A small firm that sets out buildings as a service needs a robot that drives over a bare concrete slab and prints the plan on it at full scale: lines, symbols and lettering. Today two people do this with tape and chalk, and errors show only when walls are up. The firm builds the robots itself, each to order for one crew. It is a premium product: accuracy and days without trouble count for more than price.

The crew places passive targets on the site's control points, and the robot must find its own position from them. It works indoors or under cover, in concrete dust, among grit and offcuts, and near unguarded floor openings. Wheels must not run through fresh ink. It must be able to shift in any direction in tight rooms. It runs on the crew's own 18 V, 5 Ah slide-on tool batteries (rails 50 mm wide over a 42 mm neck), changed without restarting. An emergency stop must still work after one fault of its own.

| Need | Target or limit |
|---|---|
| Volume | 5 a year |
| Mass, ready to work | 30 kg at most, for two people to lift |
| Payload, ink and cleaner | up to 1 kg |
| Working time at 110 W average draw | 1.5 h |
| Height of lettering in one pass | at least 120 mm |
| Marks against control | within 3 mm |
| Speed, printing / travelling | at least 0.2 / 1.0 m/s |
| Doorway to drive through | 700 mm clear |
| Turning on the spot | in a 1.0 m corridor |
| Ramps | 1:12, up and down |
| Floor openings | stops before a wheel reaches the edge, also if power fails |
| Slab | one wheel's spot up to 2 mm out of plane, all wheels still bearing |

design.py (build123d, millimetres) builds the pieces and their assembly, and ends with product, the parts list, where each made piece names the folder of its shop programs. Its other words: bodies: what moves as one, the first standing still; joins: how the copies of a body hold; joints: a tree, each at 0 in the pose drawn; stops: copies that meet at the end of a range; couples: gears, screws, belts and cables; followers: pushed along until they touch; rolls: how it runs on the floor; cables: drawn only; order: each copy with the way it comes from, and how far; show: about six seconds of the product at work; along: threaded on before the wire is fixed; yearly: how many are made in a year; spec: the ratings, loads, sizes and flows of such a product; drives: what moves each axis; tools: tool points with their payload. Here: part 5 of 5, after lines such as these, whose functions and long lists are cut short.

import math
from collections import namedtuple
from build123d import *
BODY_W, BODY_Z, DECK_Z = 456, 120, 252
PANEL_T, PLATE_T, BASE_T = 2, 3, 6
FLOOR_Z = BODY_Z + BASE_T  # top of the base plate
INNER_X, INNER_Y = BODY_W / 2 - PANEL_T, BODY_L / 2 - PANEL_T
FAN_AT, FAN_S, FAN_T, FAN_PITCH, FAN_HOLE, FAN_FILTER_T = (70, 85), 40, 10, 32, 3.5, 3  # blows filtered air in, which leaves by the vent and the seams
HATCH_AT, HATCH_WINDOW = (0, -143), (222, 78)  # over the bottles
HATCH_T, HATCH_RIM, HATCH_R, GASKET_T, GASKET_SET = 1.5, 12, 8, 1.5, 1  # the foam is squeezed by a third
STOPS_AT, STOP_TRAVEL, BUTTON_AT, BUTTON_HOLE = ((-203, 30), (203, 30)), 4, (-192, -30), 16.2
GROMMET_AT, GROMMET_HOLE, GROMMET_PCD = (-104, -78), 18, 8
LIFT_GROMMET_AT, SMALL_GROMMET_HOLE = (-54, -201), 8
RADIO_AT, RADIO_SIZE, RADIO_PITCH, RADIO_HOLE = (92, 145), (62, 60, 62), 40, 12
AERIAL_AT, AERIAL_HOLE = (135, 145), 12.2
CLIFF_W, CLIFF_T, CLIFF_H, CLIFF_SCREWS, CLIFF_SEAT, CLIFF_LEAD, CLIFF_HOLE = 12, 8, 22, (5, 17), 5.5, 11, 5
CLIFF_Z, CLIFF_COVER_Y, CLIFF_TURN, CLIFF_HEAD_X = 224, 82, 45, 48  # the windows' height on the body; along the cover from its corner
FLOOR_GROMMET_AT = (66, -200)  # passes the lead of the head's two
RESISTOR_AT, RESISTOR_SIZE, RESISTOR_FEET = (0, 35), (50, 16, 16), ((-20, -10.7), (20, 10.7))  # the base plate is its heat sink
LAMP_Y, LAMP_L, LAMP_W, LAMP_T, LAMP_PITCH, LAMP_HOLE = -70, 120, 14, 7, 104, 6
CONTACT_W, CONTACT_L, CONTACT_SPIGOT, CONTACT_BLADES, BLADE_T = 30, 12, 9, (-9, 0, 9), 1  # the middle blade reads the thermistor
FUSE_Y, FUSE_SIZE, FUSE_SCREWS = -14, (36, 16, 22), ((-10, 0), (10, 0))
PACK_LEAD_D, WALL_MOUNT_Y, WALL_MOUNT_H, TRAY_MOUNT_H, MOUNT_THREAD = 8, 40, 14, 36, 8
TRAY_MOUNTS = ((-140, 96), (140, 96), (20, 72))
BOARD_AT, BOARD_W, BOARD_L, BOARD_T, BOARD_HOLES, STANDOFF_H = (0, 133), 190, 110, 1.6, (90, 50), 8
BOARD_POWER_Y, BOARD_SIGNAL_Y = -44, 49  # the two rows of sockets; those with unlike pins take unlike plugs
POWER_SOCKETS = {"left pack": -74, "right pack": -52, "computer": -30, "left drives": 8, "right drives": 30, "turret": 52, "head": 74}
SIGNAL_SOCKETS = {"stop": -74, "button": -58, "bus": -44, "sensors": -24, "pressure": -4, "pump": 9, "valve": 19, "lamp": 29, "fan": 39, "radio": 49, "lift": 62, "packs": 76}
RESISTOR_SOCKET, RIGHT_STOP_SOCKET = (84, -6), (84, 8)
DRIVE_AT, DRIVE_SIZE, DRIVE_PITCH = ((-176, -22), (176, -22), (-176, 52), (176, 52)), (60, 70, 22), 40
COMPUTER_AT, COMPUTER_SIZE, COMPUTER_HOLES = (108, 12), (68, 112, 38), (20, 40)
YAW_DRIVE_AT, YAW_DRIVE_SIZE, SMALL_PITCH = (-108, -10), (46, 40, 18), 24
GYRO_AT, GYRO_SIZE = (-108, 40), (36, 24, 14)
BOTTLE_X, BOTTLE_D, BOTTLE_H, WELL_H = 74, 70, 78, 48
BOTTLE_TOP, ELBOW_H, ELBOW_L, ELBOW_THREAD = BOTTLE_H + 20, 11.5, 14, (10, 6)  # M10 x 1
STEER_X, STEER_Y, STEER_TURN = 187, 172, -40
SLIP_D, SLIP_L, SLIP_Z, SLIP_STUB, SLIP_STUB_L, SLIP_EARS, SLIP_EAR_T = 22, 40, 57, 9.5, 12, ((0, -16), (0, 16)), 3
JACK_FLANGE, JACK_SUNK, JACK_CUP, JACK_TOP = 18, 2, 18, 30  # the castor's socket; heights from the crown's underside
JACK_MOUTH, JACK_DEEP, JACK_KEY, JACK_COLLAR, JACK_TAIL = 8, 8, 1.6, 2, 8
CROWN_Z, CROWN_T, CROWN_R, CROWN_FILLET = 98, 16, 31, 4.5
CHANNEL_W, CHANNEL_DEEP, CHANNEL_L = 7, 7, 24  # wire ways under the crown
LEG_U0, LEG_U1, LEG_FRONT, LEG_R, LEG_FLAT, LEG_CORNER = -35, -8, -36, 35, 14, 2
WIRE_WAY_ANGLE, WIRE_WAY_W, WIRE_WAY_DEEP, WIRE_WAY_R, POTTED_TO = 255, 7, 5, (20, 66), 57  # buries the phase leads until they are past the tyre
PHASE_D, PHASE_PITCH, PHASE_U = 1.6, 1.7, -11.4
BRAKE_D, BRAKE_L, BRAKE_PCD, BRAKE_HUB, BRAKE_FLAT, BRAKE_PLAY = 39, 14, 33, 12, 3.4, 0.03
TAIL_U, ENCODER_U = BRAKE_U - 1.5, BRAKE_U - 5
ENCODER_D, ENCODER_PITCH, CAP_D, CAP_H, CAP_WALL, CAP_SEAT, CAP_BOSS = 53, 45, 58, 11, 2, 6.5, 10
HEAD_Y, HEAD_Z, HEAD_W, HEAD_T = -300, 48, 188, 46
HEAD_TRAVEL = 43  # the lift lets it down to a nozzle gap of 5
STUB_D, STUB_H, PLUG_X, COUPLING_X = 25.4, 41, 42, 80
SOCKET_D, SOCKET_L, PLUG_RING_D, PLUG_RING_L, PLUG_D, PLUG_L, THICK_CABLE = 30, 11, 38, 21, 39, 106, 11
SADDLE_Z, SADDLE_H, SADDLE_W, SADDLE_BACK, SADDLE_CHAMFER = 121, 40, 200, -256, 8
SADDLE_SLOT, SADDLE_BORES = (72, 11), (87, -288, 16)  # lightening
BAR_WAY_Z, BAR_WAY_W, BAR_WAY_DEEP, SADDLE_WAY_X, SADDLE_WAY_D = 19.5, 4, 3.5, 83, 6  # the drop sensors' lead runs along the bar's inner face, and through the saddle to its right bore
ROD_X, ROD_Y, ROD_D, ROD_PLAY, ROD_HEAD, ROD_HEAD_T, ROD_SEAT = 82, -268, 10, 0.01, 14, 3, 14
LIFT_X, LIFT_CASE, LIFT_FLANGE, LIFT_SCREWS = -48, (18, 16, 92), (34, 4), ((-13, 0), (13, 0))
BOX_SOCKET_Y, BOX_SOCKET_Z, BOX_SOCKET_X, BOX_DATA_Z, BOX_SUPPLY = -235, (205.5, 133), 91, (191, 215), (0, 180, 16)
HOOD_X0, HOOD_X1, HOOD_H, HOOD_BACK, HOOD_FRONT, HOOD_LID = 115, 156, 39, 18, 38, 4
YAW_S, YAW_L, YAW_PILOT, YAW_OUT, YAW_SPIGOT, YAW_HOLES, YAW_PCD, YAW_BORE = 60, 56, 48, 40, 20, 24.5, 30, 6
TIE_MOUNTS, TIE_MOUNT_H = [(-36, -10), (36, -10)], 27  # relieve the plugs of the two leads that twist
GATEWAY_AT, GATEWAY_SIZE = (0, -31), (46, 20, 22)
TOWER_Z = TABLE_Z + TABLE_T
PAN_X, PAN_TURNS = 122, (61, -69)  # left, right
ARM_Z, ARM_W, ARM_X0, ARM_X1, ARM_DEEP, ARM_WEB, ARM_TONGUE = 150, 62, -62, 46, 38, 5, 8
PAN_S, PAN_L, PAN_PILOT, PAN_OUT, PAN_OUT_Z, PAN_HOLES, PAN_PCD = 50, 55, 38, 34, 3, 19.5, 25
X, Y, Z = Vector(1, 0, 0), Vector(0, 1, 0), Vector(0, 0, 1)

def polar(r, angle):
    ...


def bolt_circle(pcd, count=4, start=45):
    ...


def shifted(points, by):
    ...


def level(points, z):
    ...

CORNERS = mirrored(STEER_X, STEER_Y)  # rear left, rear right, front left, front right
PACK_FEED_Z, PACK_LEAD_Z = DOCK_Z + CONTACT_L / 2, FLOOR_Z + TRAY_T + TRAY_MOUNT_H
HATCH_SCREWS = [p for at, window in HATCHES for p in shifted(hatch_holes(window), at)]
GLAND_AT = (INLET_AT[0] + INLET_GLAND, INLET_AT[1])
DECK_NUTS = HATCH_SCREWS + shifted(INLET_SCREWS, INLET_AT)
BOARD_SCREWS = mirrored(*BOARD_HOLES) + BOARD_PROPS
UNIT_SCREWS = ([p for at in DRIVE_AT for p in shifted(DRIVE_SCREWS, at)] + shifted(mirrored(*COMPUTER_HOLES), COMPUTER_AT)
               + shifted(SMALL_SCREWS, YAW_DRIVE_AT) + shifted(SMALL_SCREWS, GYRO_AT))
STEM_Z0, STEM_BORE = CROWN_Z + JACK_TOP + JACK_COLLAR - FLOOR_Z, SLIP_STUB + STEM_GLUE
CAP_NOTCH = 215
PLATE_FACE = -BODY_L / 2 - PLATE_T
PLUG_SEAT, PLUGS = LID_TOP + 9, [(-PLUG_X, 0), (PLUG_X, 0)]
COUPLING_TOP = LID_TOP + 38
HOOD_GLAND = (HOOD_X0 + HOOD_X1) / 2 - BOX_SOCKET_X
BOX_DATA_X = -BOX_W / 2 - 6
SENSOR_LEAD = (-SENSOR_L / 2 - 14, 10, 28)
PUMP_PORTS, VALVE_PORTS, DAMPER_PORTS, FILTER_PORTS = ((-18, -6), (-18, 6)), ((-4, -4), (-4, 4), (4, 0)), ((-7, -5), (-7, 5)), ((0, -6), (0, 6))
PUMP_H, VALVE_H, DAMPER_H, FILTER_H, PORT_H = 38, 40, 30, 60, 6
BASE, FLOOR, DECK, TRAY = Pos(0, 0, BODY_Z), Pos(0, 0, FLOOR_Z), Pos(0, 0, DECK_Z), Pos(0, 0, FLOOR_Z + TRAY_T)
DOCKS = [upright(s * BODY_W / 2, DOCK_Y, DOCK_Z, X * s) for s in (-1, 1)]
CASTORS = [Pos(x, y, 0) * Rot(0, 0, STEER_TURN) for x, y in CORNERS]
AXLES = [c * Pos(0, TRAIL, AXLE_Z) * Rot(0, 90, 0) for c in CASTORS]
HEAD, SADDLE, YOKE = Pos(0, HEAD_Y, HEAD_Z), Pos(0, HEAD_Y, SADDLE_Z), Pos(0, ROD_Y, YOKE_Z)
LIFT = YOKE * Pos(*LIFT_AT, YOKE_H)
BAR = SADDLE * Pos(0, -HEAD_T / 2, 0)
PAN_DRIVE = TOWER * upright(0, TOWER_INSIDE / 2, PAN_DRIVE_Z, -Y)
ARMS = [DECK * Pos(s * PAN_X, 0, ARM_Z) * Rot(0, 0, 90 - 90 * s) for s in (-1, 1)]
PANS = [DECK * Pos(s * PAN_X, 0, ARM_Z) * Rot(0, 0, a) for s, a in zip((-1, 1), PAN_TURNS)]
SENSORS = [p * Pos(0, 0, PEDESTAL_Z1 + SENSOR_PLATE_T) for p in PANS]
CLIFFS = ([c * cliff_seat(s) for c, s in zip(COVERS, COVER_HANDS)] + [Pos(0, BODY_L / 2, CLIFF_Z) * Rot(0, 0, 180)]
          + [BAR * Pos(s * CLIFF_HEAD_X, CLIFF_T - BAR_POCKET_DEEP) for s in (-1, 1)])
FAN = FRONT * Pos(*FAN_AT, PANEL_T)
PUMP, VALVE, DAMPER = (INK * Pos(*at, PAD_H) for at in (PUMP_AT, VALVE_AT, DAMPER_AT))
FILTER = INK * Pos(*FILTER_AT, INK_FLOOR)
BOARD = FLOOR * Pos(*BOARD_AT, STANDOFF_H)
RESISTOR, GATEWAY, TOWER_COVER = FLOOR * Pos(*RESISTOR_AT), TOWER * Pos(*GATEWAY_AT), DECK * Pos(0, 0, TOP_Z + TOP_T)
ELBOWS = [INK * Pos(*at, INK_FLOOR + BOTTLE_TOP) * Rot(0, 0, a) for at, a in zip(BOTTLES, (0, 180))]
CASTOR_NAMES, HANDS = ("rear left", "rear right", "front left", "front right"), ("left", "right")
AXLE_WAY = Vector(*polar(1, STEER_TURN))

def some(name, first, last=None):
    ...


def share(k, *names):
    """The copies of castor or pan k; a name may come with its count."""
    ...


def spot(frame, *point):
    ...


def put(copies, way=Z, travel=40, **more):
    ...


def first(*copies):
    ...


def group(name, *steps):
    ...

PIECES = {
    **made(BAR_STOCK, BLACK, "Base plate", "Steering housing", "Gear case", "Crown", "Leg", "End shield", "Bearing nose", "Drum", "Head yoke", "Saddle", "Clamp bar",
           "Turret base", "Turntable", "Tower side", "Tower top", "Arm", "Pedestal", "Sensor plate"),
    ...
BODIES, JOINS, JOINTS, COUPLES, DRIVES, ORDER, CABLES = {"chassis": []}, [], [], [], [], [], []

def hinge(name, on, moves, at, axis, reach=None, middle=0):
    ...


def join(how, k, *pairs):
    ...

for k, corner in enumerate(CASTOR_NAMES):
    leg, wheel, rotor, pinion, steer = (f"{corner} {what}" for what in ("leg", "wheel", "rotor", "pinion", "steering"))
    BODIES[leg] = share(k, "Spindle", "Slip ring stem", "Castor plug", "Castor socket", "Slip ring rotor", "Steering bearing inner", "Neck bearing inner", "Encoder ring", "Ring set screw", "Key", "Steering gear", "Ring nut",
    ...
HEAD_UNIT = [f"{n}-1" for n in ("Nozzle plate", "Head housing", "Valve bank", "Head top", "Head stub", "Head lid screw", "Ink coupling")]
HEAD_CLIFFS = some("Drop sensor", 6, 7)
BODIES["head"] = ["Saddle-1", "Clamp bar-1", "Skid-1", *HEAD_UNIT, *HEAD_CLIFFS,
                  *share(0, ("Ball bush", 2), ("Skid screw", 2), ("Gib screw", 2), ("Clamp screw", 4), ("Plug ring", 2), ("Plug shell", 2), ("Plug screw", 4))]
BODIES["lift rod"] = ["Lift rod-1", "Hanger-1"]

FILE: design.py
# The lift raises the head for travel, and lets it down 33 to 43 to print
JOINTS += [{"name": name, "type": "slide", "on": "chassis", "moves": body, "at": [x, ROD_Y, SADDLE_Z], "axis": [0, 0, 1], "range": [-HEAD_TRAVEL, 0]}
           for name, body, x in (("head lift", "lift rod", LIFT_X), ("head height", "head", 0))]
DRIVES.append({"joint": "head lift", "by": ["Lift-1", "Lift rod-1"], "rated": 40, "peak": 80, "speed": 25})
JOINS += [[bush, "Saddle-1", "glue"] for bush in some("Ball bush", 1, 2)] + [[sensor, "Clamp bar-1", "glue"] for sensor in HEAD_CLIFFS]
for k, hand in enumerate(HANDS):
    BODIES[f"{hand} stop button"] = share(k, "Stop button head")
    JOINTS.append({"name": f"{hand} stop button", "type": "slide", "on": "chassis", "moves": f"{hand} stop button", "at": [*STOPS_AT[k], DECK_Z], "axis": [0, 0, -1], "range": [0, STOP_TRAVEL],
                   "holds_by": share(k, "Stop button head", "Stop button body")})
BODIES["turret"] = ["Servo drive-5", *share(0, "Turret output", "Turntable", ("Turntable screw", 4), ("Tower side", 2), ("Tower screw", 8), "Tower face", "Tower back", "Tower tie",
                                            ("Tower face screw", 10), ("Pan drive screw", 2), "Tower top", ("Arm", 2), ("Arm screw", 8), ("Arm dowel", 2), ("Pan actuator", 2), ("Pan actuator screw", 8),
                                            ("Tie mount", 2), ("Tie mount screw", 2), ("Side grommet", 2), "Bore plug", "Tower cover", ("Tower cover screw", 2), "Sensor gateway", ("Gateway screw", 2))]
hinge("turret", "chassis", "turret", DECK.position, Z, 180)
DRIVES.append({"joint": "turret", "by": ["Turret actuator-1", "Turret output-1"], "rated": 2.9, "peak": 8.3, "speed": 180})
SENSOR_UNIT = ("Sensor housing", "Sensor cap", "Sensor front", "Sensor lens", ("Sensor front screw", 4))
for k, hand in enumerate(HANDS):
    BODIES[f"{hand} sensor"] = share(k, "Pan output", "Pedestal", "Sensor plate", ("Pedestal screw", 4), *SENSOR_UNIT, ("Sensor screw", 4))
    hinge(f"{hand} pan", "turret", f"{hand} sensor", PANS[k].position, Z, 180, 180 * (1 - k) - PAN_TURNS[k])  # half a turn each way from looking straight out, where its lead is shortest
    DRIVES.append({"joint": f"{hand} pan", "by": share(k, "Pan actuator", "Pan output"), "rated": 0.75, "peak": 1.8, "speed": 360})
    join("press", k, ("Arm dowel", "Arm"))
    join("glue", k, ("Contact block", "Battery dock"))
    join("snap", k, ("Battery latch", "Battery dock"))
    JOINS.append([*share(k, "Bottle"), "Ink tray-1", "rests"])
    side = X * (2 * k - 1)
    ORDER += [group(f"{hand} arm", first(*share(k, "Arm")), put(share(k, "Arm dowel")), put(share(k, "Pan actuator", "Pan output"), -Z, 60), put(share(k, ("Pan actuator screw", 4)))),
              group(f"{hand} dock", first(*share(k, "Battery dock")), put(share(k, "Contact block", ("Contact blade", len(CONTACT_BLADES))), side)),
              group(f"{hand} side", first(*share(k, "Side panel")), put(f"@{hand} dock", side), put(share(k, ("Dock screw", 4)), -side),
                    put(share(k, "Fuse holder", "Wall lead mount"), -side), put(share(k, ("Fuse holder screw", 2), "Lead mount screw"), side, 10))]
for k, cover in enumerate(some("Right corner cover", 1, 2) + some("Left corner cover", 1, 2)):
    out = spot(CLIFFS[k], 0, -1, 0) - CLIFFS[k].position
    JOINS.append([*share(k, "Cover gasket"), cover, "glue"])
    ORDER.append(group(f"cover {k + 1}", first(cover), put(share(k, "Cover gasket")), put(share(k, "Drop sensor"), out, 15), put(share(k, ("Drop sensor screw", 2)), out, 20)))
JOINS += [[s, "Electronics tray-1", "press"] for s in some("Standoff", 1, len(BOARD_SCREWS))]
JOINS += [[n, "Deck-1", "press"] for n in some("Deck nut", 1, len(DECK_NUTS))] + [[n, "Rear panel-1", "press"] for n in some("Panel nut", 1, 2)]
JOINS += [["Side grommet-1", "Tower side-1", "snap"], ["Side grommet-2", "Tower side-2", "snap"], ["Bore plug-1", "Turret output-1", "press"], ["Turret gasket-1", "Turret base-1", "glue"]]
JOINS += [["Filter-1", "Ink tray-1", "rests"], ["Vent-1", "Rear panel-1", "snap"], ["Grommet-1", "Deck-1", "snap"], ["Lift grommet-1", "Deck-1", "snap"], ["Floor grommet-1", "Base plate-1", "snap"]]

ORDER += [
    group("electronics", first("Electronics tray-1"), put(some("Standoff", 1, len(BOARD_SCREWS)), -Z), put([*some("Servo drive", 1, 4), "Computer-1", "Turret drive-1", "Inertial unit-1"]),
          put(some("Tray lead mount", 1, 3)), put(some("Unit screw", 1, len(UNIT_SCREWS)) + some("Lead mount screw", 3, 5), -Z), put("Power board-1"), put(some("Board screw", 1, len(BOARD_SCREWS)))),
    group("ink", first("Ink tray-1"), put(["Pump-1", "Selector valve-1", "Damper-1"], Z, 60), put(some("Ink unit screw", 1, 6), Z, 70), put("Filter-1", Z, 70),
          put(some("Bottle", 1, 2), Z, 70), put(some("Bottle coupling", 1, 2))),
    group("rear", first("Rear panel-1"), put(some("Panel nut", 1, 2), Y), put("Vent-1", -Y), put("Controller plate-1", -Y), put(some("Plate screw", 1, 2), -Y), put("Head controller-1", -Y),
          put(some("Controller screw", 1, 4), Y), put("Head yoke-1", -Y, 70), put(some("Yoke screw", 1, 4), Y)),
    group("front", first("Front panel-1"), put("Fan-1", -Y), put("Fan filter-1", Y), put(some("Fan screw", 1, 4), Y), put(some("Fan nut", 1, 4), -Y),
          put("Drop sensor-5", Y), put(some("Drop sensor bolt", 1, 2), Y), put(some("Drop sensor nut", 1, 2), -Y)),
    group("inlet", first("Inlet plate-1"), put("Elbow gland-1"), put("Gland nut-1", -Z)),
    group("deck", first("Deck-1"), put(some("Deck nut", 1, len(DECK_NUTS)), -Z), put("@inlet"), put(some("Inlet screw", 1, 2)), put(["Grommet-1", "Lift grommet-1"]), put(share(0, ("Stop button body", 2), ("Stop button head", 2))),
          put("Radio gasket-1"), put(["Power button-1", "Radio-1", "Aerial-1"]), put([*some("Button nut", 1, 3), "Aerial nut-1", *some("Radio screw", 1, 2)], -Z)),
    group("turret base", first("Turret base-1"), put("Turret gasket-1", -Z), put(["Turret actuator-1", "Turret output-1"], -Z), put(some("Turret actuator screw", 1, 4)), put("Bore plug-1")),
    group("tower back", first("Tower back-1"), put("Servo drive-5", -Y), put(some("Pan drive screw", 1, 2), Y), put("Tower tie-1", -Y), put("Tower face screw-10", Y)),
    group("tower", first("Turntable-1"), put("Sensor gateway-1"), put(some("Gateway screw", 1, 2), -Z), put(some("Tie mount", 1, 2)), put(some("Tower side", 1, 2)), put(some("Tower screw", 1, 4) + some("Tie mount screw", 1, 2), -Z),
          put("Side grommet-1", -X), put("Side grommet-2", X), put("@tower back", Y, 100), put(some("Tower face screw", 6, 9), Y),
          put("Tower face-1", -Y), put(some("Tower face screw", 1, 5), -Y)),
    group("beam", first("Tower top-1"), put(["@left arm"], -Z, 80), put(["@right arm"], -Z, 80), put(some("Arm screw", 1, 8))),
    group("saddle", first("Saddle-1"), put(some("Ball bush", 1, 2), -Z, 60)),
    group("bar", first("Clamp bar-1"), put(HEAD_CLIFFS, Y, 15)),
    first("Base plate-1"), put(share(0, ("End post", 4), ("Side post", 4), ("Column", 4))), put(some("Post screw", 1, 12), -Z)]
for k in range(len(CORNERS)):
    ORDER += [put(share(k, "Steering bearing outer", "Steering bearing inner")), put(share(k, "Steering housing")), put(share(k, "Spindle"), -Z, 70),
              put(f"@castor {k + 1}", -Z), put(share(k, ("Spindle screw", 3)), -Z, 100),
              {"put": share(k, "Key"), "path": [list(AXLE_WAY * 3), [0, 0, 50]]}, put(share(k, "Steering gear")), put(share(k, "Ring nut")),
              put(share(k, "Neck bearing outer", "Neck bearing inner")), put(f"@gear case {k + 1}", Z, 130), put(share(k, ("Case screw", 4)), Z, 130), put(share(k, "Encoder ring"), Z, 90),
              put(share(k, "Ring set screw"), AXLE_WAY, 5), put(share(k, "Encoder reader"), Z, 90), put(share(k, "Slip ring bracket"), Z, 90), put(share(k, ("Reader screw", 2)), Z, 90),
              put(f"@slip ring {k + 1}", Z, 130), put(share(k, ("Slip ring screw", 2)), Z, 70)]
# The leads of deck, turret and tower are plugged in while the body's front and sides are still open.
ORDER += [
    put("Floor grommet-1"), put("Braking resistor-1"), put(some("Resistor screw", 1, 2)),
    put("Lamp-1", -Z), put(some("Lamp screw", 1, 2), -Z), put("@electronics", Z, 130), put(some("Tray screw", 1, 6), Z, 130), put("@ink", Z, 130), put(some("Ink tray screw", 1, 4), Z, 130),
    put("@rear", -Y), put(some("End panel screw", 1, 16), -Y, 70), put("@deck"), put(some("Deck screw", 1, 8)),
    put("@turret base", Z, 70), put(some("Turret base screw", 1, 4)), put("@tower"), put(some("Turntable screw", 1, 4), Z, 130),
    put("@front", Y), put(some("End panel screw", 17, 32), Y),
    put("@left side", -X), put(some("Side panel screw", 1, 4), -X, 14), put("@right side", X), put(some("Side panel screw", 5, 8), X, 14),
    *[put(f"@cover {k}", Vector(*polar(1, a)), 130) for k, a in enumerate((315, 135, 225, 45), 1)], put(some("Cover screw", 1, 8)),
    put(some("Cover foot screw", 1, 4), -X, 14), put(some("Cover foot screw", 5, 8), X, 14),
    put(["Hatch gasket-1", "Service gasket-1"]), put(["Hatch-1", "Service hatch-1"]), put(some("Hatch screw", 1, len(HATCH_SCREWS))),
    put("@beam", Z, 60), put(some("Tower screw", 5, 8)), put("Tower cover-1"), put(some("Tower cover screw", 1, 2)),
    put(some("Pedestal", 1, 2)), put(some("Sensor plate", 1, 2)), put(some("Pedestal screw", 1, 8)), put(share(0, *SENSOR_UNIT)), put(share(1, *SENSOR_UNIT)), put(some("Sensor screw", 1, 8), Z, 60),
    put("@saddle", -Y), put(some("Guide rod", 1, 2), -Z, 115), put(some("Rod screw", 1, 2), Z, 18),
    put(["Lift-1", "Lift rod-1"]), put(some("Lift screw", 1, 2), Z, 100), put("Hanger-1", -Z, 60),
    put(HEAD_UNIT, -Y, 70), put("@bar", -Y), put(some("Gib screw", 1, 2), -X), put(some("Clamp screw", 1, 4), -Y), put("Skid-1", -Z, 80), put(some("Skid screw", 1, 2), -Z, 90),
    *[put(share(k, "Plug ring", "Plug shell", ("Plug screw", 2))) for k in (0, 1)], *[put(share(k, "Angle plug ring", "Angle plug hood"), X) for k in (0, 1)], put("Data plug-1", -X),
    *[put(share(k, "Battery case", "Battery top", "Battery latch"), Z, 110) for k in (0, 1)]]


# ================================================================ cables
GREY, CORD, RED, GREEN, TUBE = "#4c5558 rubber", "black rubber", "#c8281e plastic", "#2fb85a plastic", "#dcdcd2 plastic"
PHASES, BEND, TWIST = ("#e8c419 plastic", RED, "black plastic"), 3.4, 38  # bends in diameters; pitch of a twisted pair


def on(body, *points, frame=Pos()):
    return [(body, spot(frame, *p)) for p in points]


def stations(spots):
    """Spots are points on the chassis, or (body, point)."""
    return zip(*[s if isinstance(s[0], str) else ("chassis", Vector(s)) for s in spots])


def record(d, finish, through):
    CABLES.append({"d": d, "finish": finish, "through": [[b, [round(v, 2) for v in p], [round(v, 3) for v in w]] for b, p, w in through]})


def hung(*spots):
    """A free curve through the spots."""
    bodies, points = stations(spots)
    runs = [(b - a).normalized() for a, b in zip(points, points[1:])]
    return list(zip(bodies, points, [runs[0], *[(a + b).normalized() for a, b in zip(runs, runs[1:])], runs[-1]]))


def laid(d, *spots):
    """Straight stretches from corner to corner, with round bends."""
    bodies, points = stations(spots)
    runs = [(b - a).normalized() for a, b in zip(points, points[1:])]
    through = [(bodies[0], points[0], runs[0])]
    for body, corner, before, after in zip(bodies[1:], points[1:], runs, runs[1:]):
        back = BEND * d * math.tan(math.radians(before.get_angle(after)) / 2)
        through += [(body, corner - before * back, before), (body, corner + after * back, after)]
    return through + [(bodies[-1], points[-1], runs[-1])]


def lead(d, finish, *spots):
    record(d, finish, laid(d, *spots))


def arch(d, start, end, z, *via, finish=CORD):
    """Rises from one socket, runs at height z and drops into another."""
    lead(d, finish, start, *level([start[:2], *via, end[:2]], z), end)


def twisted(d, path, plain):
    """A green and a black lead wound round each other; over the plain length at their end they lie side by side."""
    curve = Spline([p for _, p, _ in path])
    steps, wound = (round(4 * length / TWIST) for length in (curve.length, curve.length - plain))
    for finish, phase in ((GREEN, 0), (CORD, 180)):
        side, through = Z, []
        for k in range(steps + 1):
            at, way = curve @ (k / steps), curve % (k / steps)
            side = (side - way * side.dot(way)).normalized()
            out = side.rotate(Axis((0, 0, 0), way), phase + 90 * min(k, wound - 0.5)) * (d / 2)
            through.append((min(path, key=lambda s: (s[1] - at).length)[0], at + out, (way + way.cross(out) * (math.tau / TWIST if k < wound else 0)).normalized()))
        record(d, finish, through)


def power(name):
    return tuple(spot(BOARD, POWER_SOCKETS[name], BOARD_POWER_Y, BOARD_T))


def signal(name, aside=0):
    return tuple(spot(BOARD, SIGNAL_SOCKETS[name] + aside, BOARD_SIGNAL_Y, BOARD_T))


def socket(at, size, x, end):
    """On top of a unit on the tray; end is -1 for its rear row and 1 for its front row."""
    return tuple(spot(TRAY, at[0] + x, at[1] + end * (size[1] / 2 - 6), size[2] + 4))


def computer(x, end):
    return socket(COMPUTER_AT, COMPUTER_SIZE, x, end)

def turret_drive(x, end):
    return socket(YAW_DRIVE_AT, YAW_DRIVE_SIZE, x, end)


def corner_drive(k, x, motors=False):
    """x counts outward; the motors' row faces the drive's own corner, the supply row the other way."""
    sx, sy = (math.copysign(1, v) for v in CORNERS[k])
    return socket(DRIVE_AT[k], DRIVE_SIZE, sx * x, sy if motors else -sy)


def pan_drive(x, end, out=0):
    return "turret", spot(PAN_DRIVE, x, end * (DRIVE_SIZE[1] / 2 - 6), DRIVE_SIZE[2] + 4 + out)


def port(unit, at, height):
    return tuple(spot(unit, *at, height + PORT_H))


# ---------------------------------------------------------------- head
PLUG_TOP = HEAD_Z + PLUG_SEAT + PLUG_L
HOOD_X, HOOD_Y = BOX_SOCKET_X + HOOD_GLAND, BOX_SOCKET_Y - HOOD_FRONT
HEAD_LOOPS = (((-54, -304, 312), (-78, -318, 342), (-114, -346, 353), (-139, -372, 336), (-144, -395, 302), (-129, -418, 257), (-96, -435, 215), (-56, -442, 183), (-10, -440, 161),
               (42, -425, 151), (88, -395, 159), (121, -350, 183)),
              ((36, -305, 319), (11, -322, 353), (-31, -350, 369), (-63, -380, 355), (-76, -399, 316), (-70, -405, 261), (-51, -400, 212), (-21, -390, 161), (18, -378, 122),
               (67, -364, 104), (113, -342, 112)))
for (x, _), loop, z in zip(PLUGS, HEAD_LOOPS, BOX_SOCKET_Z):
    route = hung(*on("head", (x, HEAD_Y, PLUG_TOP - 18), (x, HEAD_Y, PLUG_TOP)), *loop, (HOOD_X, HOOD_Y - 14, z), (HOOD_X, HOOD_Y - 1, z))
    record(THICK_CABLE, GREY, [route[0], (*route[1][:2], Z), *route[2:-2], (*route[-2][:2], Y), route[-1]])
INK_OUT, DATA_IN, COIL_OUT = shifted(bolt_circle(GROMMET_PCD, 3, 270), GROMMET_AT)
DATA_END, COUPLING_Z = (BOX_DATA_X - 48, BOX_SOCKET_Y, BOX_DATA_Z[0]), HEAD_Z + COUPLING_TOP
DAMPER_OUT = port(DAMPER, DAMPER_PORTS[0], DAMPER_H)
record(4, "#3c4446 plastic", hung(*on("head", (COUPLING_X, HEAD_Y, COUPLING_Z - 5), (COUPLING_X, HEAD_Y, COUPLING_Z + 6)), (74, -297, 234), (57, -278, 268), (25, -255, 294), (-25, -220, 319),
                                  (-86, -175, 332), (-116, -135, 324), (-114, -98, 298), (*INK_OUT, DECK_Z + 12))[:-1]
       + laid(4, (*INK_OUT, DECK_Z + 12), (*INK_OUT, 212), (-32, -106, 212), (-32, -160, 205), (*DAMPER_OUT[:2], 200), DAMPER_OUT))
record(5, CORD, hung(DATA_END, (-145, BOX_SOCKET_Y, DATA_END[2]), (-170, -235, 208), (-185, -228, 251), (-190, -205, 286), (-169, -165, 300), (-128, -112, 298), (*DATA_IN, DECK_Z + 12))[:-1]
       + laid(5, (*DATA_IN, DECK_Z + 12), (*DATA_IN, 224), (70, -72, 224), (*computer(-18, -1)[:2], 210), computer(-18, -1)))
BOX_FEED = (BOX_SUPPLY[0], PLATE_FACE + 14, BOX_SUPPLY[1])
lead(4, CORD, BOX_FEED, (0, -185, BOX_FEED[2]), (0, -185, 226), (36, -110, 230), (42, -40, 200), (42, 72, 200), (*power("head")[:2], 190), power("head"))
LIFT_LEAD = tuple(spot(LIFT, 0, LIFT_CASE[1] / 2, LIFT_CASE[2] - 6))
lead(3, CORD, LIFT_LEAD, (*LIFT_GROMMET_AT, LIFT_LEAD[2]), (*LIFT_GROMMET_AT, 230), (-122, -197, 230), (-122, -90, 216), (-110, 60, 216), (*signal("lift")[:2], 216), signal("lift"))

# ---------------------------------------------------------------- turret: the black lead lies round the tower in loose turns, the green one doubles back behind it
TIED = [(x + math.copysign(6, x), y, DECK_Z + TOWER_Z + TIE_MOUNT_H) for x, y in TIE_MOUNTS]
GLAND_TOP = Vector(*GLAND_AT, DECK_Z + PANEL_T + 10)
record(4, GREEN, laid(4, turret_drive(-8, -1), (*turret_drive(-8, -1)[:2], 186), (-70, -68, 186), (120, -68, 186), (*GLAND_AT, 215), tuple(GLAND_TOP + Z), (160, GLAND_AT[1], GLAND_TOP.Z + 15))[:-1]
       + hung((160, GLAND_AT[1], GLAND_TOP.Z + 15), (140, -42, 289), (111, -35, 302), (86, -15, 314), (76, 40, 312), (52, 104, 294), (18, 140, 276), (-18, 128, 272), (-14, 92, 282),
              *on("turret", (34, 70, 296), (72, 40, 300), (80, 11, 297), (70, -6, 294), (56, *TIED[1][1:]), TIED[1]))[:-1] + laid(4, *on("turret", TIED[1], (14, *TIED[1][1:])), pan_drive(14, -1)))
COIL = [(*polar(96 - k / 2, 250 + 45 * k), DECK_Z + 23 + 0.9 * k) for k in range(14)]
record(5, CORD, laid(5, computer(-6, -1), (*computer(-6, -1)[:2], 236), (60, -66, 236), (-60, -66, 228), (*COIL_OUT, 228), (*COIL_OUT, DECK_Z))[:-1]
       + [("chassis", Vector(*COIL_OUT, DECK_Z + 3), Z)] + hung((*COIL_OUT, DECK_Z + 3), (-98, -79, 276), (-68, -88, 281), *COIL[:-1],
              *on("turret", COIL[-1], (-78, 40, 292), (-84, 11, 294), (-72, -6, 293), (-56, *TIED[0][1:]), TIED[0]))[1:-1] + laid(5, *on("turret", TIED[0], (-14, *TIED[0][1:])), pan_drive(-14, -1)))
SENSOR_LOOPS = (((-173, -92, 449), (-152, -104, 437), (-126, -95, 426), (-108, -83, 407), (-96, -74, 388), (-78, -67, 383), (-62, -59, 399), (-45, -44, 414), (-27, -28, 419), (-16, -16, 412)),
                ((84, 100, 450), (58, 92, 447), (50, 60, 446), (60, 22, 434), (50, -2, 424), (32, -9, 420), (18, -10, 412)))
SERVICE_LOOP = ((12, -10, 400), (12, -10, 386), (8, -27, 360), (11, -38, 335), (31, -31, 323), (42, -4, 336), (25, 11, 337), (8, 8, 323), (6, -15, 308),
                (8, -29, 296))  # one open turn, bent to 3.5 diameters or more; it pays out 120 as a sensor turns
SERVICE_PLAIN = 220  # the leads are not wound in this turn
for k, (hand, loop) in enumerate(zip(HANDS, SENSOR_LOOPS)):
    s = 2 * k - 1
    outlet = on(f"{hand} sensor", SENSOR_LEAD, (SENSOR_LEAD[0] - 8, *SENSOR_LEAD[1:]), frame=SENSORS[k])
    twisted(3.6, hung(*outlet, *on("turret", *loop, *[(s * x, y, z) for x, y, z in SERVICE_LOOP]), *on("turret", (9 * s, 0, GATEWAY_SIZE[2]), frame=GATEWAY)), SERVICE_PLAIN)
    lead(4, CORD, *on("turret", (-PAN_S / 2 - 5, 0, 7 - PAN_L - ARM_WEB), frame=ARMS[k]), pan_drive(18 * s, 1, 17), pan_drive(18 * s, 1))
lead(4, CORD, *on("turret", (0, GATEWAY_SIZE[1] / 2, GATEWAY_SIZE[2] - 4), frame=GATEWAY), pan_drive(0, -1))
YAW_OUTLET = (-YAW_S / 2 - 5, 0, DECK_Z + 7 - YAW_L)
lead(5, CORD, YAW_OUTLET, (-70, 0, YAW_OUTLET[2]), (-90, 45, 203), (-140, 25, 203), (*turret_drive(10, -1)[:2], 195), turret_drive(10, -1))  # its loop lets the actuator be lifted out

# ---------------------------------------------------------------- corners: each lead ends in the crown's socket, goes from the plug up the stem to the slip ring, and on from its top
STUB_END, CAPSULE_TOP, CHANNEL_ROOF = FLOOR_Z + SLIP_Z - SLIP_STUB_L, FLOOR_Z + SLIP_Z + SLIP_L, CROWN_Z + CHANNEL_DEEP
CUP_END, PLUG_END = CROWN_Z + JACK_CUP, FLOOR_Z + STEM_Z0 + JACK_TAIL
for k, corner in enumerate(CASTOR_NAMES):
    leg, (sx, sy) = f"{corner} leg", (math.copysign(1, v) for v in CORNERS[k])
    here = lambda *points: [(sx * x, sy * y, z) for x, y, z in points]
    down = lambda x, z: [(*corner_drive(k, x, True)[:2], z), corner_drive(k, x, True)]
    onward = lambda x, y, z: here((STEER_X + x, STEER_Y + y, CAPSULE_TOP), (STEER_X + x, STEER_Y + y, z), (138 + x, 160 + y, z), (138 + x, 120, z - 30))
    rising = lambda d, finish, x, y: lead(d, finish, *on(leg, (x, y, PLUG_END), (x, y, STUB_END), frame=CASTORS[k]))
    for j, finish in enumerate(PHASES):
        a, z = PHASE_PITCH * (j - 1), CHANNEL_ROOF - PHASE_D / 2
        way = on(leg, *[(r, a, u) for r, u in ((23, PHASE_U), (POTTED_TO + 4, PHASE_U), (POTTED_TO + 12, a))], frame=AXLES[k] * Rot(0, 0, WIRE_WAY_ANGLE))
        lead(PHASE_D, finish, *way, *on(leg, (a, 2 - CHANNEL_L, z), (a, -1, z), (a, -1, CUP_END), frame=CASTORS[k]))
        rising(PHASE_D, finish, a, -1)
        lead(PHASE_D, finish, *onward(a, a - 2, 230), *down(a - 17, 184))
    notch = AXLES[k] * Rot(0, 0, CAP_NOTCH)
    z = CHANNEL_ROOF - 2.7
    lead(2.6, CORD, *on(leg, (12, 0, ENCODER_U - 4), (CAP_D / 2 + 10, 0, ENCODER_U - 4), frame=notch), *on(leg, (LEG_U0 - 16, 2.1, z), (2, 2.1, z), (2, 2.1, CUP_END), frame=CASTORS[k]))
    lead(2, CORD, *on(leg, (BRAKE_D / 2, 0, LEG_U0 - 5), (CAP_D / 2 + 7, 0, LEG_U0 - 5), frame=notch), *on(leg, (LEG_U0 - 12, -1, z), (-12, -1, z), (-2, 1.5, z), (-2, 1.5, CUP_END), frame=CASTORS[k]))
    rising(2.6, CORD, 2, 2.1)
    rising(2, CORD, -2, 1.5)
    lead(2.6, CORD, *onward(3, 3, 235), *down(-8, 190))
    lead(2, CORD, *onward(-3, 3, 233), *down(-3, 187))
    lead(4, CORD, *here((166, 138, 226), (148, 138, 226), (148, 102, 222)), *down(4, 205))
    lead(2.6, CORD, *here((174, 192, 166.5), (160, 192, 166.5), (148, 170, 178), (154, 116, 174)), *down(15, 176))

# ---------------------------------------------------------------- supply and signals in the body
SHEATH_Y, SENSE = WALL_MOUNT_Y - 12, "white plastic"
SHEATH_RUNS = ([(-122, TRAY_MOUNTS[0][1])], [(123, TRAY_MOUNTS[1][1]), (102, 77), (68, 77), (52, TRAY_MOUNTS[2][1]), (0, TRAY_MOUNTS[2][1])])
for s, dock, run, name in zip((-1, 1), DOCKS, SHEATH_RUNS, ("left pack", "right pack")):
    (x, y, z), wall, low = tuple(spot(dock, 0, CONTACT_L / 2, -PANEL_T - 2)), s * (INNER_X - WALL_MOUNT_H), PACK_LEAD_Z
    under, past = z - FUSE_SIZE[1] / 2 - 2.5, FUSE_Y + FUSE_SIZE[0] / 2
    lead(3.4, RED, (x, y, z + 1.8), (wall, y, z + 1.8), (wall, FUSE_Y - FUSE_SIZE[0] / 2, z + 1.8))
    lead(3.4, RED, (wall, past, z + 1.8), (wall, past + 5, z + 1.8), (wall, SHEATH_Y - 4, low + 1.8), (wall, SHEATH_Y, low + 1.8))
    lead(3.4, CORD, (x, y, z - 1.8), (wall, y, z - 1.8), (wall, y + 28, under), (wall, past + 6, under), (wall, SHEATH_Y, low - 1.8))
    lead(1.4, SENSE, (x, y + 3, z), (wall + 4 * s, y + 3, z), (wall + 4 * s, y + 28, under), (wall + 4 * s, past + 6, under), (wall + 3 * s, SHEATH_Y, low))  # the thermistor's core
    lead(PACK_LEAD_D, CORD, *level([(wall, SHEATH_Y), (wall, run[0][1]), *run], low))
    (x, y), (u, v, w) = run[-1], power(name)
    for a, finish in ((1, RED), (-1, CORD)):
        lead(3.4, finish, (x, y + 1.8 * a, low), (x - 7 * s, y + 1.8 * a, low), (u + 22 * s, y + 2 * a, 187), (u, v + 3.6 * a, 187), (u, v + 3.6 * a, w))
    lead(1.4, SENSE, (x, y, low + 3), (x - 4 * s, y, low + 3), (x - 10 * s, y + 4, 181 + 13 * (s < 0)), (*signal("packs", 2.5 * s)[:2], 194), signal("packs", 2.5 * s))
for a in (-1, 1):
    tag, end = tuple(spot(RESISTOR, a * (RESISTOR_SIZE[0] / 2 + 9), 0, RESISTOR_SIZE[2] / 2)), tuple(spot(BOARD, *shifted([RESISTOR_SOCKET], (0, 2.5 * a))[0], BOARD_T))
    arch(2.4, tag, end, 180 + 1.5 * a)
arch(6, power("left drives"), corner_drive(2, -14), 198, (-80, 74))
arch(6, power("right drives"), corner_drive(3, -14), 206, (85, 78))
arch(4, power("turret"), turret_drive(8, 1), 168, (30, 20))
arch(4, power("computer"), computer(-20, 1), 190, (50, 72))
for k in (0, 1):
    arch(5, corner_drive(k + 2, 19), corner_drive(k, -19), 176)
BUS = [(signal("bus"), computer(-8, 1), 196), (computer(4, 1), corner_drive(3, -2), 186), (corner_drive(3, 8), corner_drive(1, -8), 168), (corner_drive(1, 10), corner_drive(0, 10), 190),
       (corner_drive(0, -8), corner_drive(2, 8), 168), (corner_drive(2, -2), turret_drive(-8, 1), 184)]
for start, end, z in BUS:
    arch(2.6, start, end, z, finish="#6b3fa0 plastic")
arch(3, tuple(spot(TRAY, *GYRO_AT, GYRO_SIZE[2])), computer(14, 1), 182, (40, 36))
for name, (x, y), deep, z in (("stop", STOPS_AT[0], 30, 206), ("button", BUTTON_AT, 24, 212)):
    arch(3, (x, y, DECK_Z - deep), signal(name), z)
arch(3, (*STOPS_AT[1], DECK_Z - 30), tuple(spot(BOARD, *RIGHT_STOP_SOCKET, BOARD_T)), 206)
RADIO_FEED, RADIO_DATA, RADIO_AERIAL = level(shifted(bolt_circle(6, 3, 120), RADIO_AT), DECK_Z + GASKET_SET)
arch(3, RADIO_FEED, signal("radio"), 190)
arch(4, RADIO_DATA, computer(22, 1), 226)
arch(2.6, RADIO_AERIAL, (*AERIAL_AT, DECK_Z - 10), 228)
FAN_LEAD = tuple(spot(FAN, -FAN_S / 2, 0, FAN_T / 2))
for a, finish in ((-1, RED), (1, CORD)):
    x, y, z = FAN_LEAD
    lead(1.4, finish, (x, y, z + a), (x - 12 + a, y, z + a), (x - 12 + a, 190, 185), (*signal("fan", a)[:2], 165), signal("fan", a))
drop = lambda k, back, up=0: tuple(spot(CLIFFS[k], 0, back, CLIFF_LEAD + up))
for k, (rear, front) in enumerate(((2, 1), (0, 3))):  # the left and the right pair
    end, z = signal("sensors", 5 * k - 7.5), CLIFF_Z + CLIFF_LEAD - 1.1
    lead(2, CORD, drop(rear, 0, 1.1), drop(rear, 27, 1.1), drop(front, 27, 1.1), drop(front, 0, 1.1))
    lead(2, CORD, drop(front, 0, -1.1), drop(front, 45, -1.1), (240 * k - 120, 94, z), (*end[:2], z), end)
lead(2, CORD, drop(4, 0), drop(4, 14), (*signal("sensors", 2.5)[:2], 215), signal("sensors", 2.5))
BAR_LEAD, BORE_LEAD = (-2, BAR_WAY_Z), (SADDLE_BORES[0] + 3.5, SADDLE_BORES[1] - HEAD_Y + 4.5)
lead(2, CORD, *on("head", *[(s * (CLIFF_HEAD_X - CLIFF_W / 2), *BAR_LEAD) for s in (-1, 1)], frame=BAR))
record(2, CORD, laid(2, *on("head", (CLIFF_HEAD_X + CLIFF_W / 2, *BAR_LEAD), (SADDLE_WAY_X + 1.5, *BAR_LEAD), frame=BAR),
                     *on("head", (SADDLE_WAY_X + 1.5, 7, BAR_WAY_Z), (*BORE_LEAD, BAR_WAY_Z), (*BORE_LEAD, -12), frame=SADDLE))
       + hung(*on("head", (*BORE_LEAD, -12), (91, 28, -32), frame=SADDLE), (86, -243, 76), (72, -211, 84), (*FLOOR_GROMMET_AT, 108))[1:-1]  # its loop takes the lift's travel
       + laid(2, (*FLOOR_GROMMET_AT, 108), (*FLOOR_GROMMET_AT, 157), (-33, -197, 157), (-33, 60, 157), (-33, 72, 178), (-18, 170, 178), (*signal("sensors", 7.5)[:2], 178), signal("sensors", 7.5)))
arch(2.6, (0, LAMP_Y, BODY_Z), signal("lamp"), 160)
arch(2.6, tuple(spot(DAMPER, 6, 0, DAMPER_H + 22)), signal("pressure"), 220, (-4, -120), (-38, -50), (-38, 60))
lead(2.6, CORD, tuple(spot(PUMP, 26, 0, 15)), tuple(spot(PUMP, 38, 0, 15)), (38, -90, 176), (*signal("pump")[:2], 176), signal("pump"))
lead(2, CORD, tuple(spot(VALVE, 9, 0, 33)), tuple(spot(VALVE, 18, 0, 33)), (0, -128, 184), (*signal("valve")[:2], 172), signal("valve"))

# ---------------------------------------------------------------- ink: bottles, selector valve, pump, filter, damper, head
for elbow, inlet in zip(ELBOWS, VALVE_PORTS):
    barb, end = tuple(spot(elbow, ELBOW_L, 0, ELBOW_H)), port(VALVE, inlet, VALVE_H)
    lead(4, TUBE, barb, (*end[:2], barb[2]), end)
arch(4, port(VALVE, VALVE_PORTS[2], VALVE_H), port(PUMP, PUMP_PORTS[0], PUMP_H), 200, finish=TUBE)
arch(4, port(PUMP, PUMP_PORTS[1], PUMP_H), port(FILTER, FILTER_PORTS[1], FILTER_H), 212, finish=TUBE)
arch(4, port(FILTER, FILTER_PORTS[0], FILTER_H), port(DAMPER, DAMPER_PORTS[1], DAMPER_H), 212, finish=TUBE)

product = {
    "name": "Construction layout printing rover",
    "yearly": 5,
    "pieces": PIECES,
    "bodies": BODIES,
    "joins": JOINS,
    "joints": JOINTS,
    "couples": COUPLES,
    "drives": DRIVES,
    "followers": [{"joint": "head height", "between": ["Saddle-1", "Hanger-1"], "toward": -1}],
    "stops": [{"joint": "head height", "at": 0, "between": ["Saddle-1", "Head yoke-1"]}, {"joint": "head height", "at": -HEAD_TRAVEL, "between": ["Ball bush-1", "Guide rod-1"]}],
    "rolls": {"along": list(AXLE_WAY.cross(Z)), "wheels": [[f"{corner} wheel", f"Tread-{k + 1}"] for k, corner in enumerate(CASTOR_NAMES)]},
    "tools": [{"on": "Nozzle plate-1", "at": [0, HEAD_Y, HEAD_Z], "payload_kg": 0}, {"on": "Ink tray-1", "at": [*HATCH_AT, FLOOR_Z + WELL_H], "payload_kg": 1}],
    # Rails
    #   pack      15 to 21 V: each pack through a 30 A fuse beside its dock, which guards the sheathed 2 x 2.5 mm2 lead; on the board a 20 A fuse and an ideal diode each, then the 20 A main fuse
    #   on        behind a 5 A fuse and a soft latch, which the power button sets and the controller drops under 15 V or with a hot pack: computer and converters
    #   drives    precharged, then behind two relays in series, each tried for welding at every start; 22 A for seconds: left and right drives, limited to 8 A a side (2 x 1.5 mm2);
    #             behind a 10 A fuse, turret and sensors 3 A, head controller 4 A (2 x 0.75 mm2) and the converters of lift and ink 1.5 A.  From 23 V a chopper puts the braking resistor across it: 160 W, two 2.4 mm wires
    #   12 V      three 2 A step-downs, so that no motor's start reaches the relays or the radio. From "on": radio, fan, lamps and relay coils, 1.0 A.
    #             From "drives", and so cut with them: head lift, 0.5 A and 1.0 at its peak; pump and selector valve, 0.5 A and 1.2 as the pump starts
    #   5 V       1 A step-down from "on": controller, CAN, drop and pressure sensors
    # Loads and inputs
    #   wheel motors, 4        first axis of the corner's servo drive, 12 A peak: three 1.6 mm phase wires (0.75 mm2) through the slip ring and the castor's plug
    #   wheel brakes, 4        that drive's brake output: 2 mm lead through the slip ring; they close within 60 ms whenever the drives are cut, and stop the rover by themselves
    #   rotor encoders, 4      the same drive: 2.6 mm lead from the encoder board through the slip ring
    #   steering motors, 4     second axis of that drive, 6 A peak: 4 mm lead with the Hall signals;  ring encoders: 2.6 mm lead from the reader
    #   turret actuator        turret drive, 8 A peak: 5 mm lead with its encoder
    #   pan actuators, 2       two-axis drive in the tower, fed by the green lead through the elbow gland: 4 mm leads with their encoders
    #   distance sensors, 2    twisted leads to the gateway, which takes supply and CAN from that drive's socket by a 4 mm lead; the tower's bus reaches the computer by the black coil
    #   32 head valves         head controller: the two 11 mm cables;  its data: 5 mm lead from the computer
    #   head lift              its own controller, 0.5 A: 3 mm lead to the power board with supply, command and position
    #   stop buttons, 2        each has a contact in the coil circuit of each of the two relays, in series with the other button's; the relays cut drives, head, lift and pump: 3 mm leads;  power button: 3 mm lead
    #   pump, valve, lamp, fan a transistor each on the power board;  drop sensors (three pairs and the front one), pressure sensor, pack thermistors: its controller's inputs;  1.4 to 2.6 mm leads
    #   inertial unit, radio   computer, by USB and Ethernet;  CAN bus: violet lead from the power board by way of the computer to each drive
    "cables": CABLES,
    "order": ORDER,
    "show": [{"move": {"turret": 100, "left pan": -55, "right pan": 60, "head lift": -HEAD_TRAVEL + 5}, "seconds": 2},
             {"move": {"roll": 300, "turret": 40}, "seconds": 2, "steady": True},
             {"move": {**{f"{corner} steering": 180 for corner in CASTOR_NAMES}, "left pan": 45, "right pan": -60}, "seconds": 1.2},
             {"move": {**{f"{corner} steering": 0 for corner in CASTOR_NAMES}, "turret": -90}, "seconds": 1.2},
             {"move": {"roll": 500, "turret": 0, "left pan": 0, "right pan": 0, "head lift": 0}, "seconds": 2, "steady": True}],
    "spec": {"grams": 23000, "volts": 18, "watts": 110, "run_hours": 1.5},
}
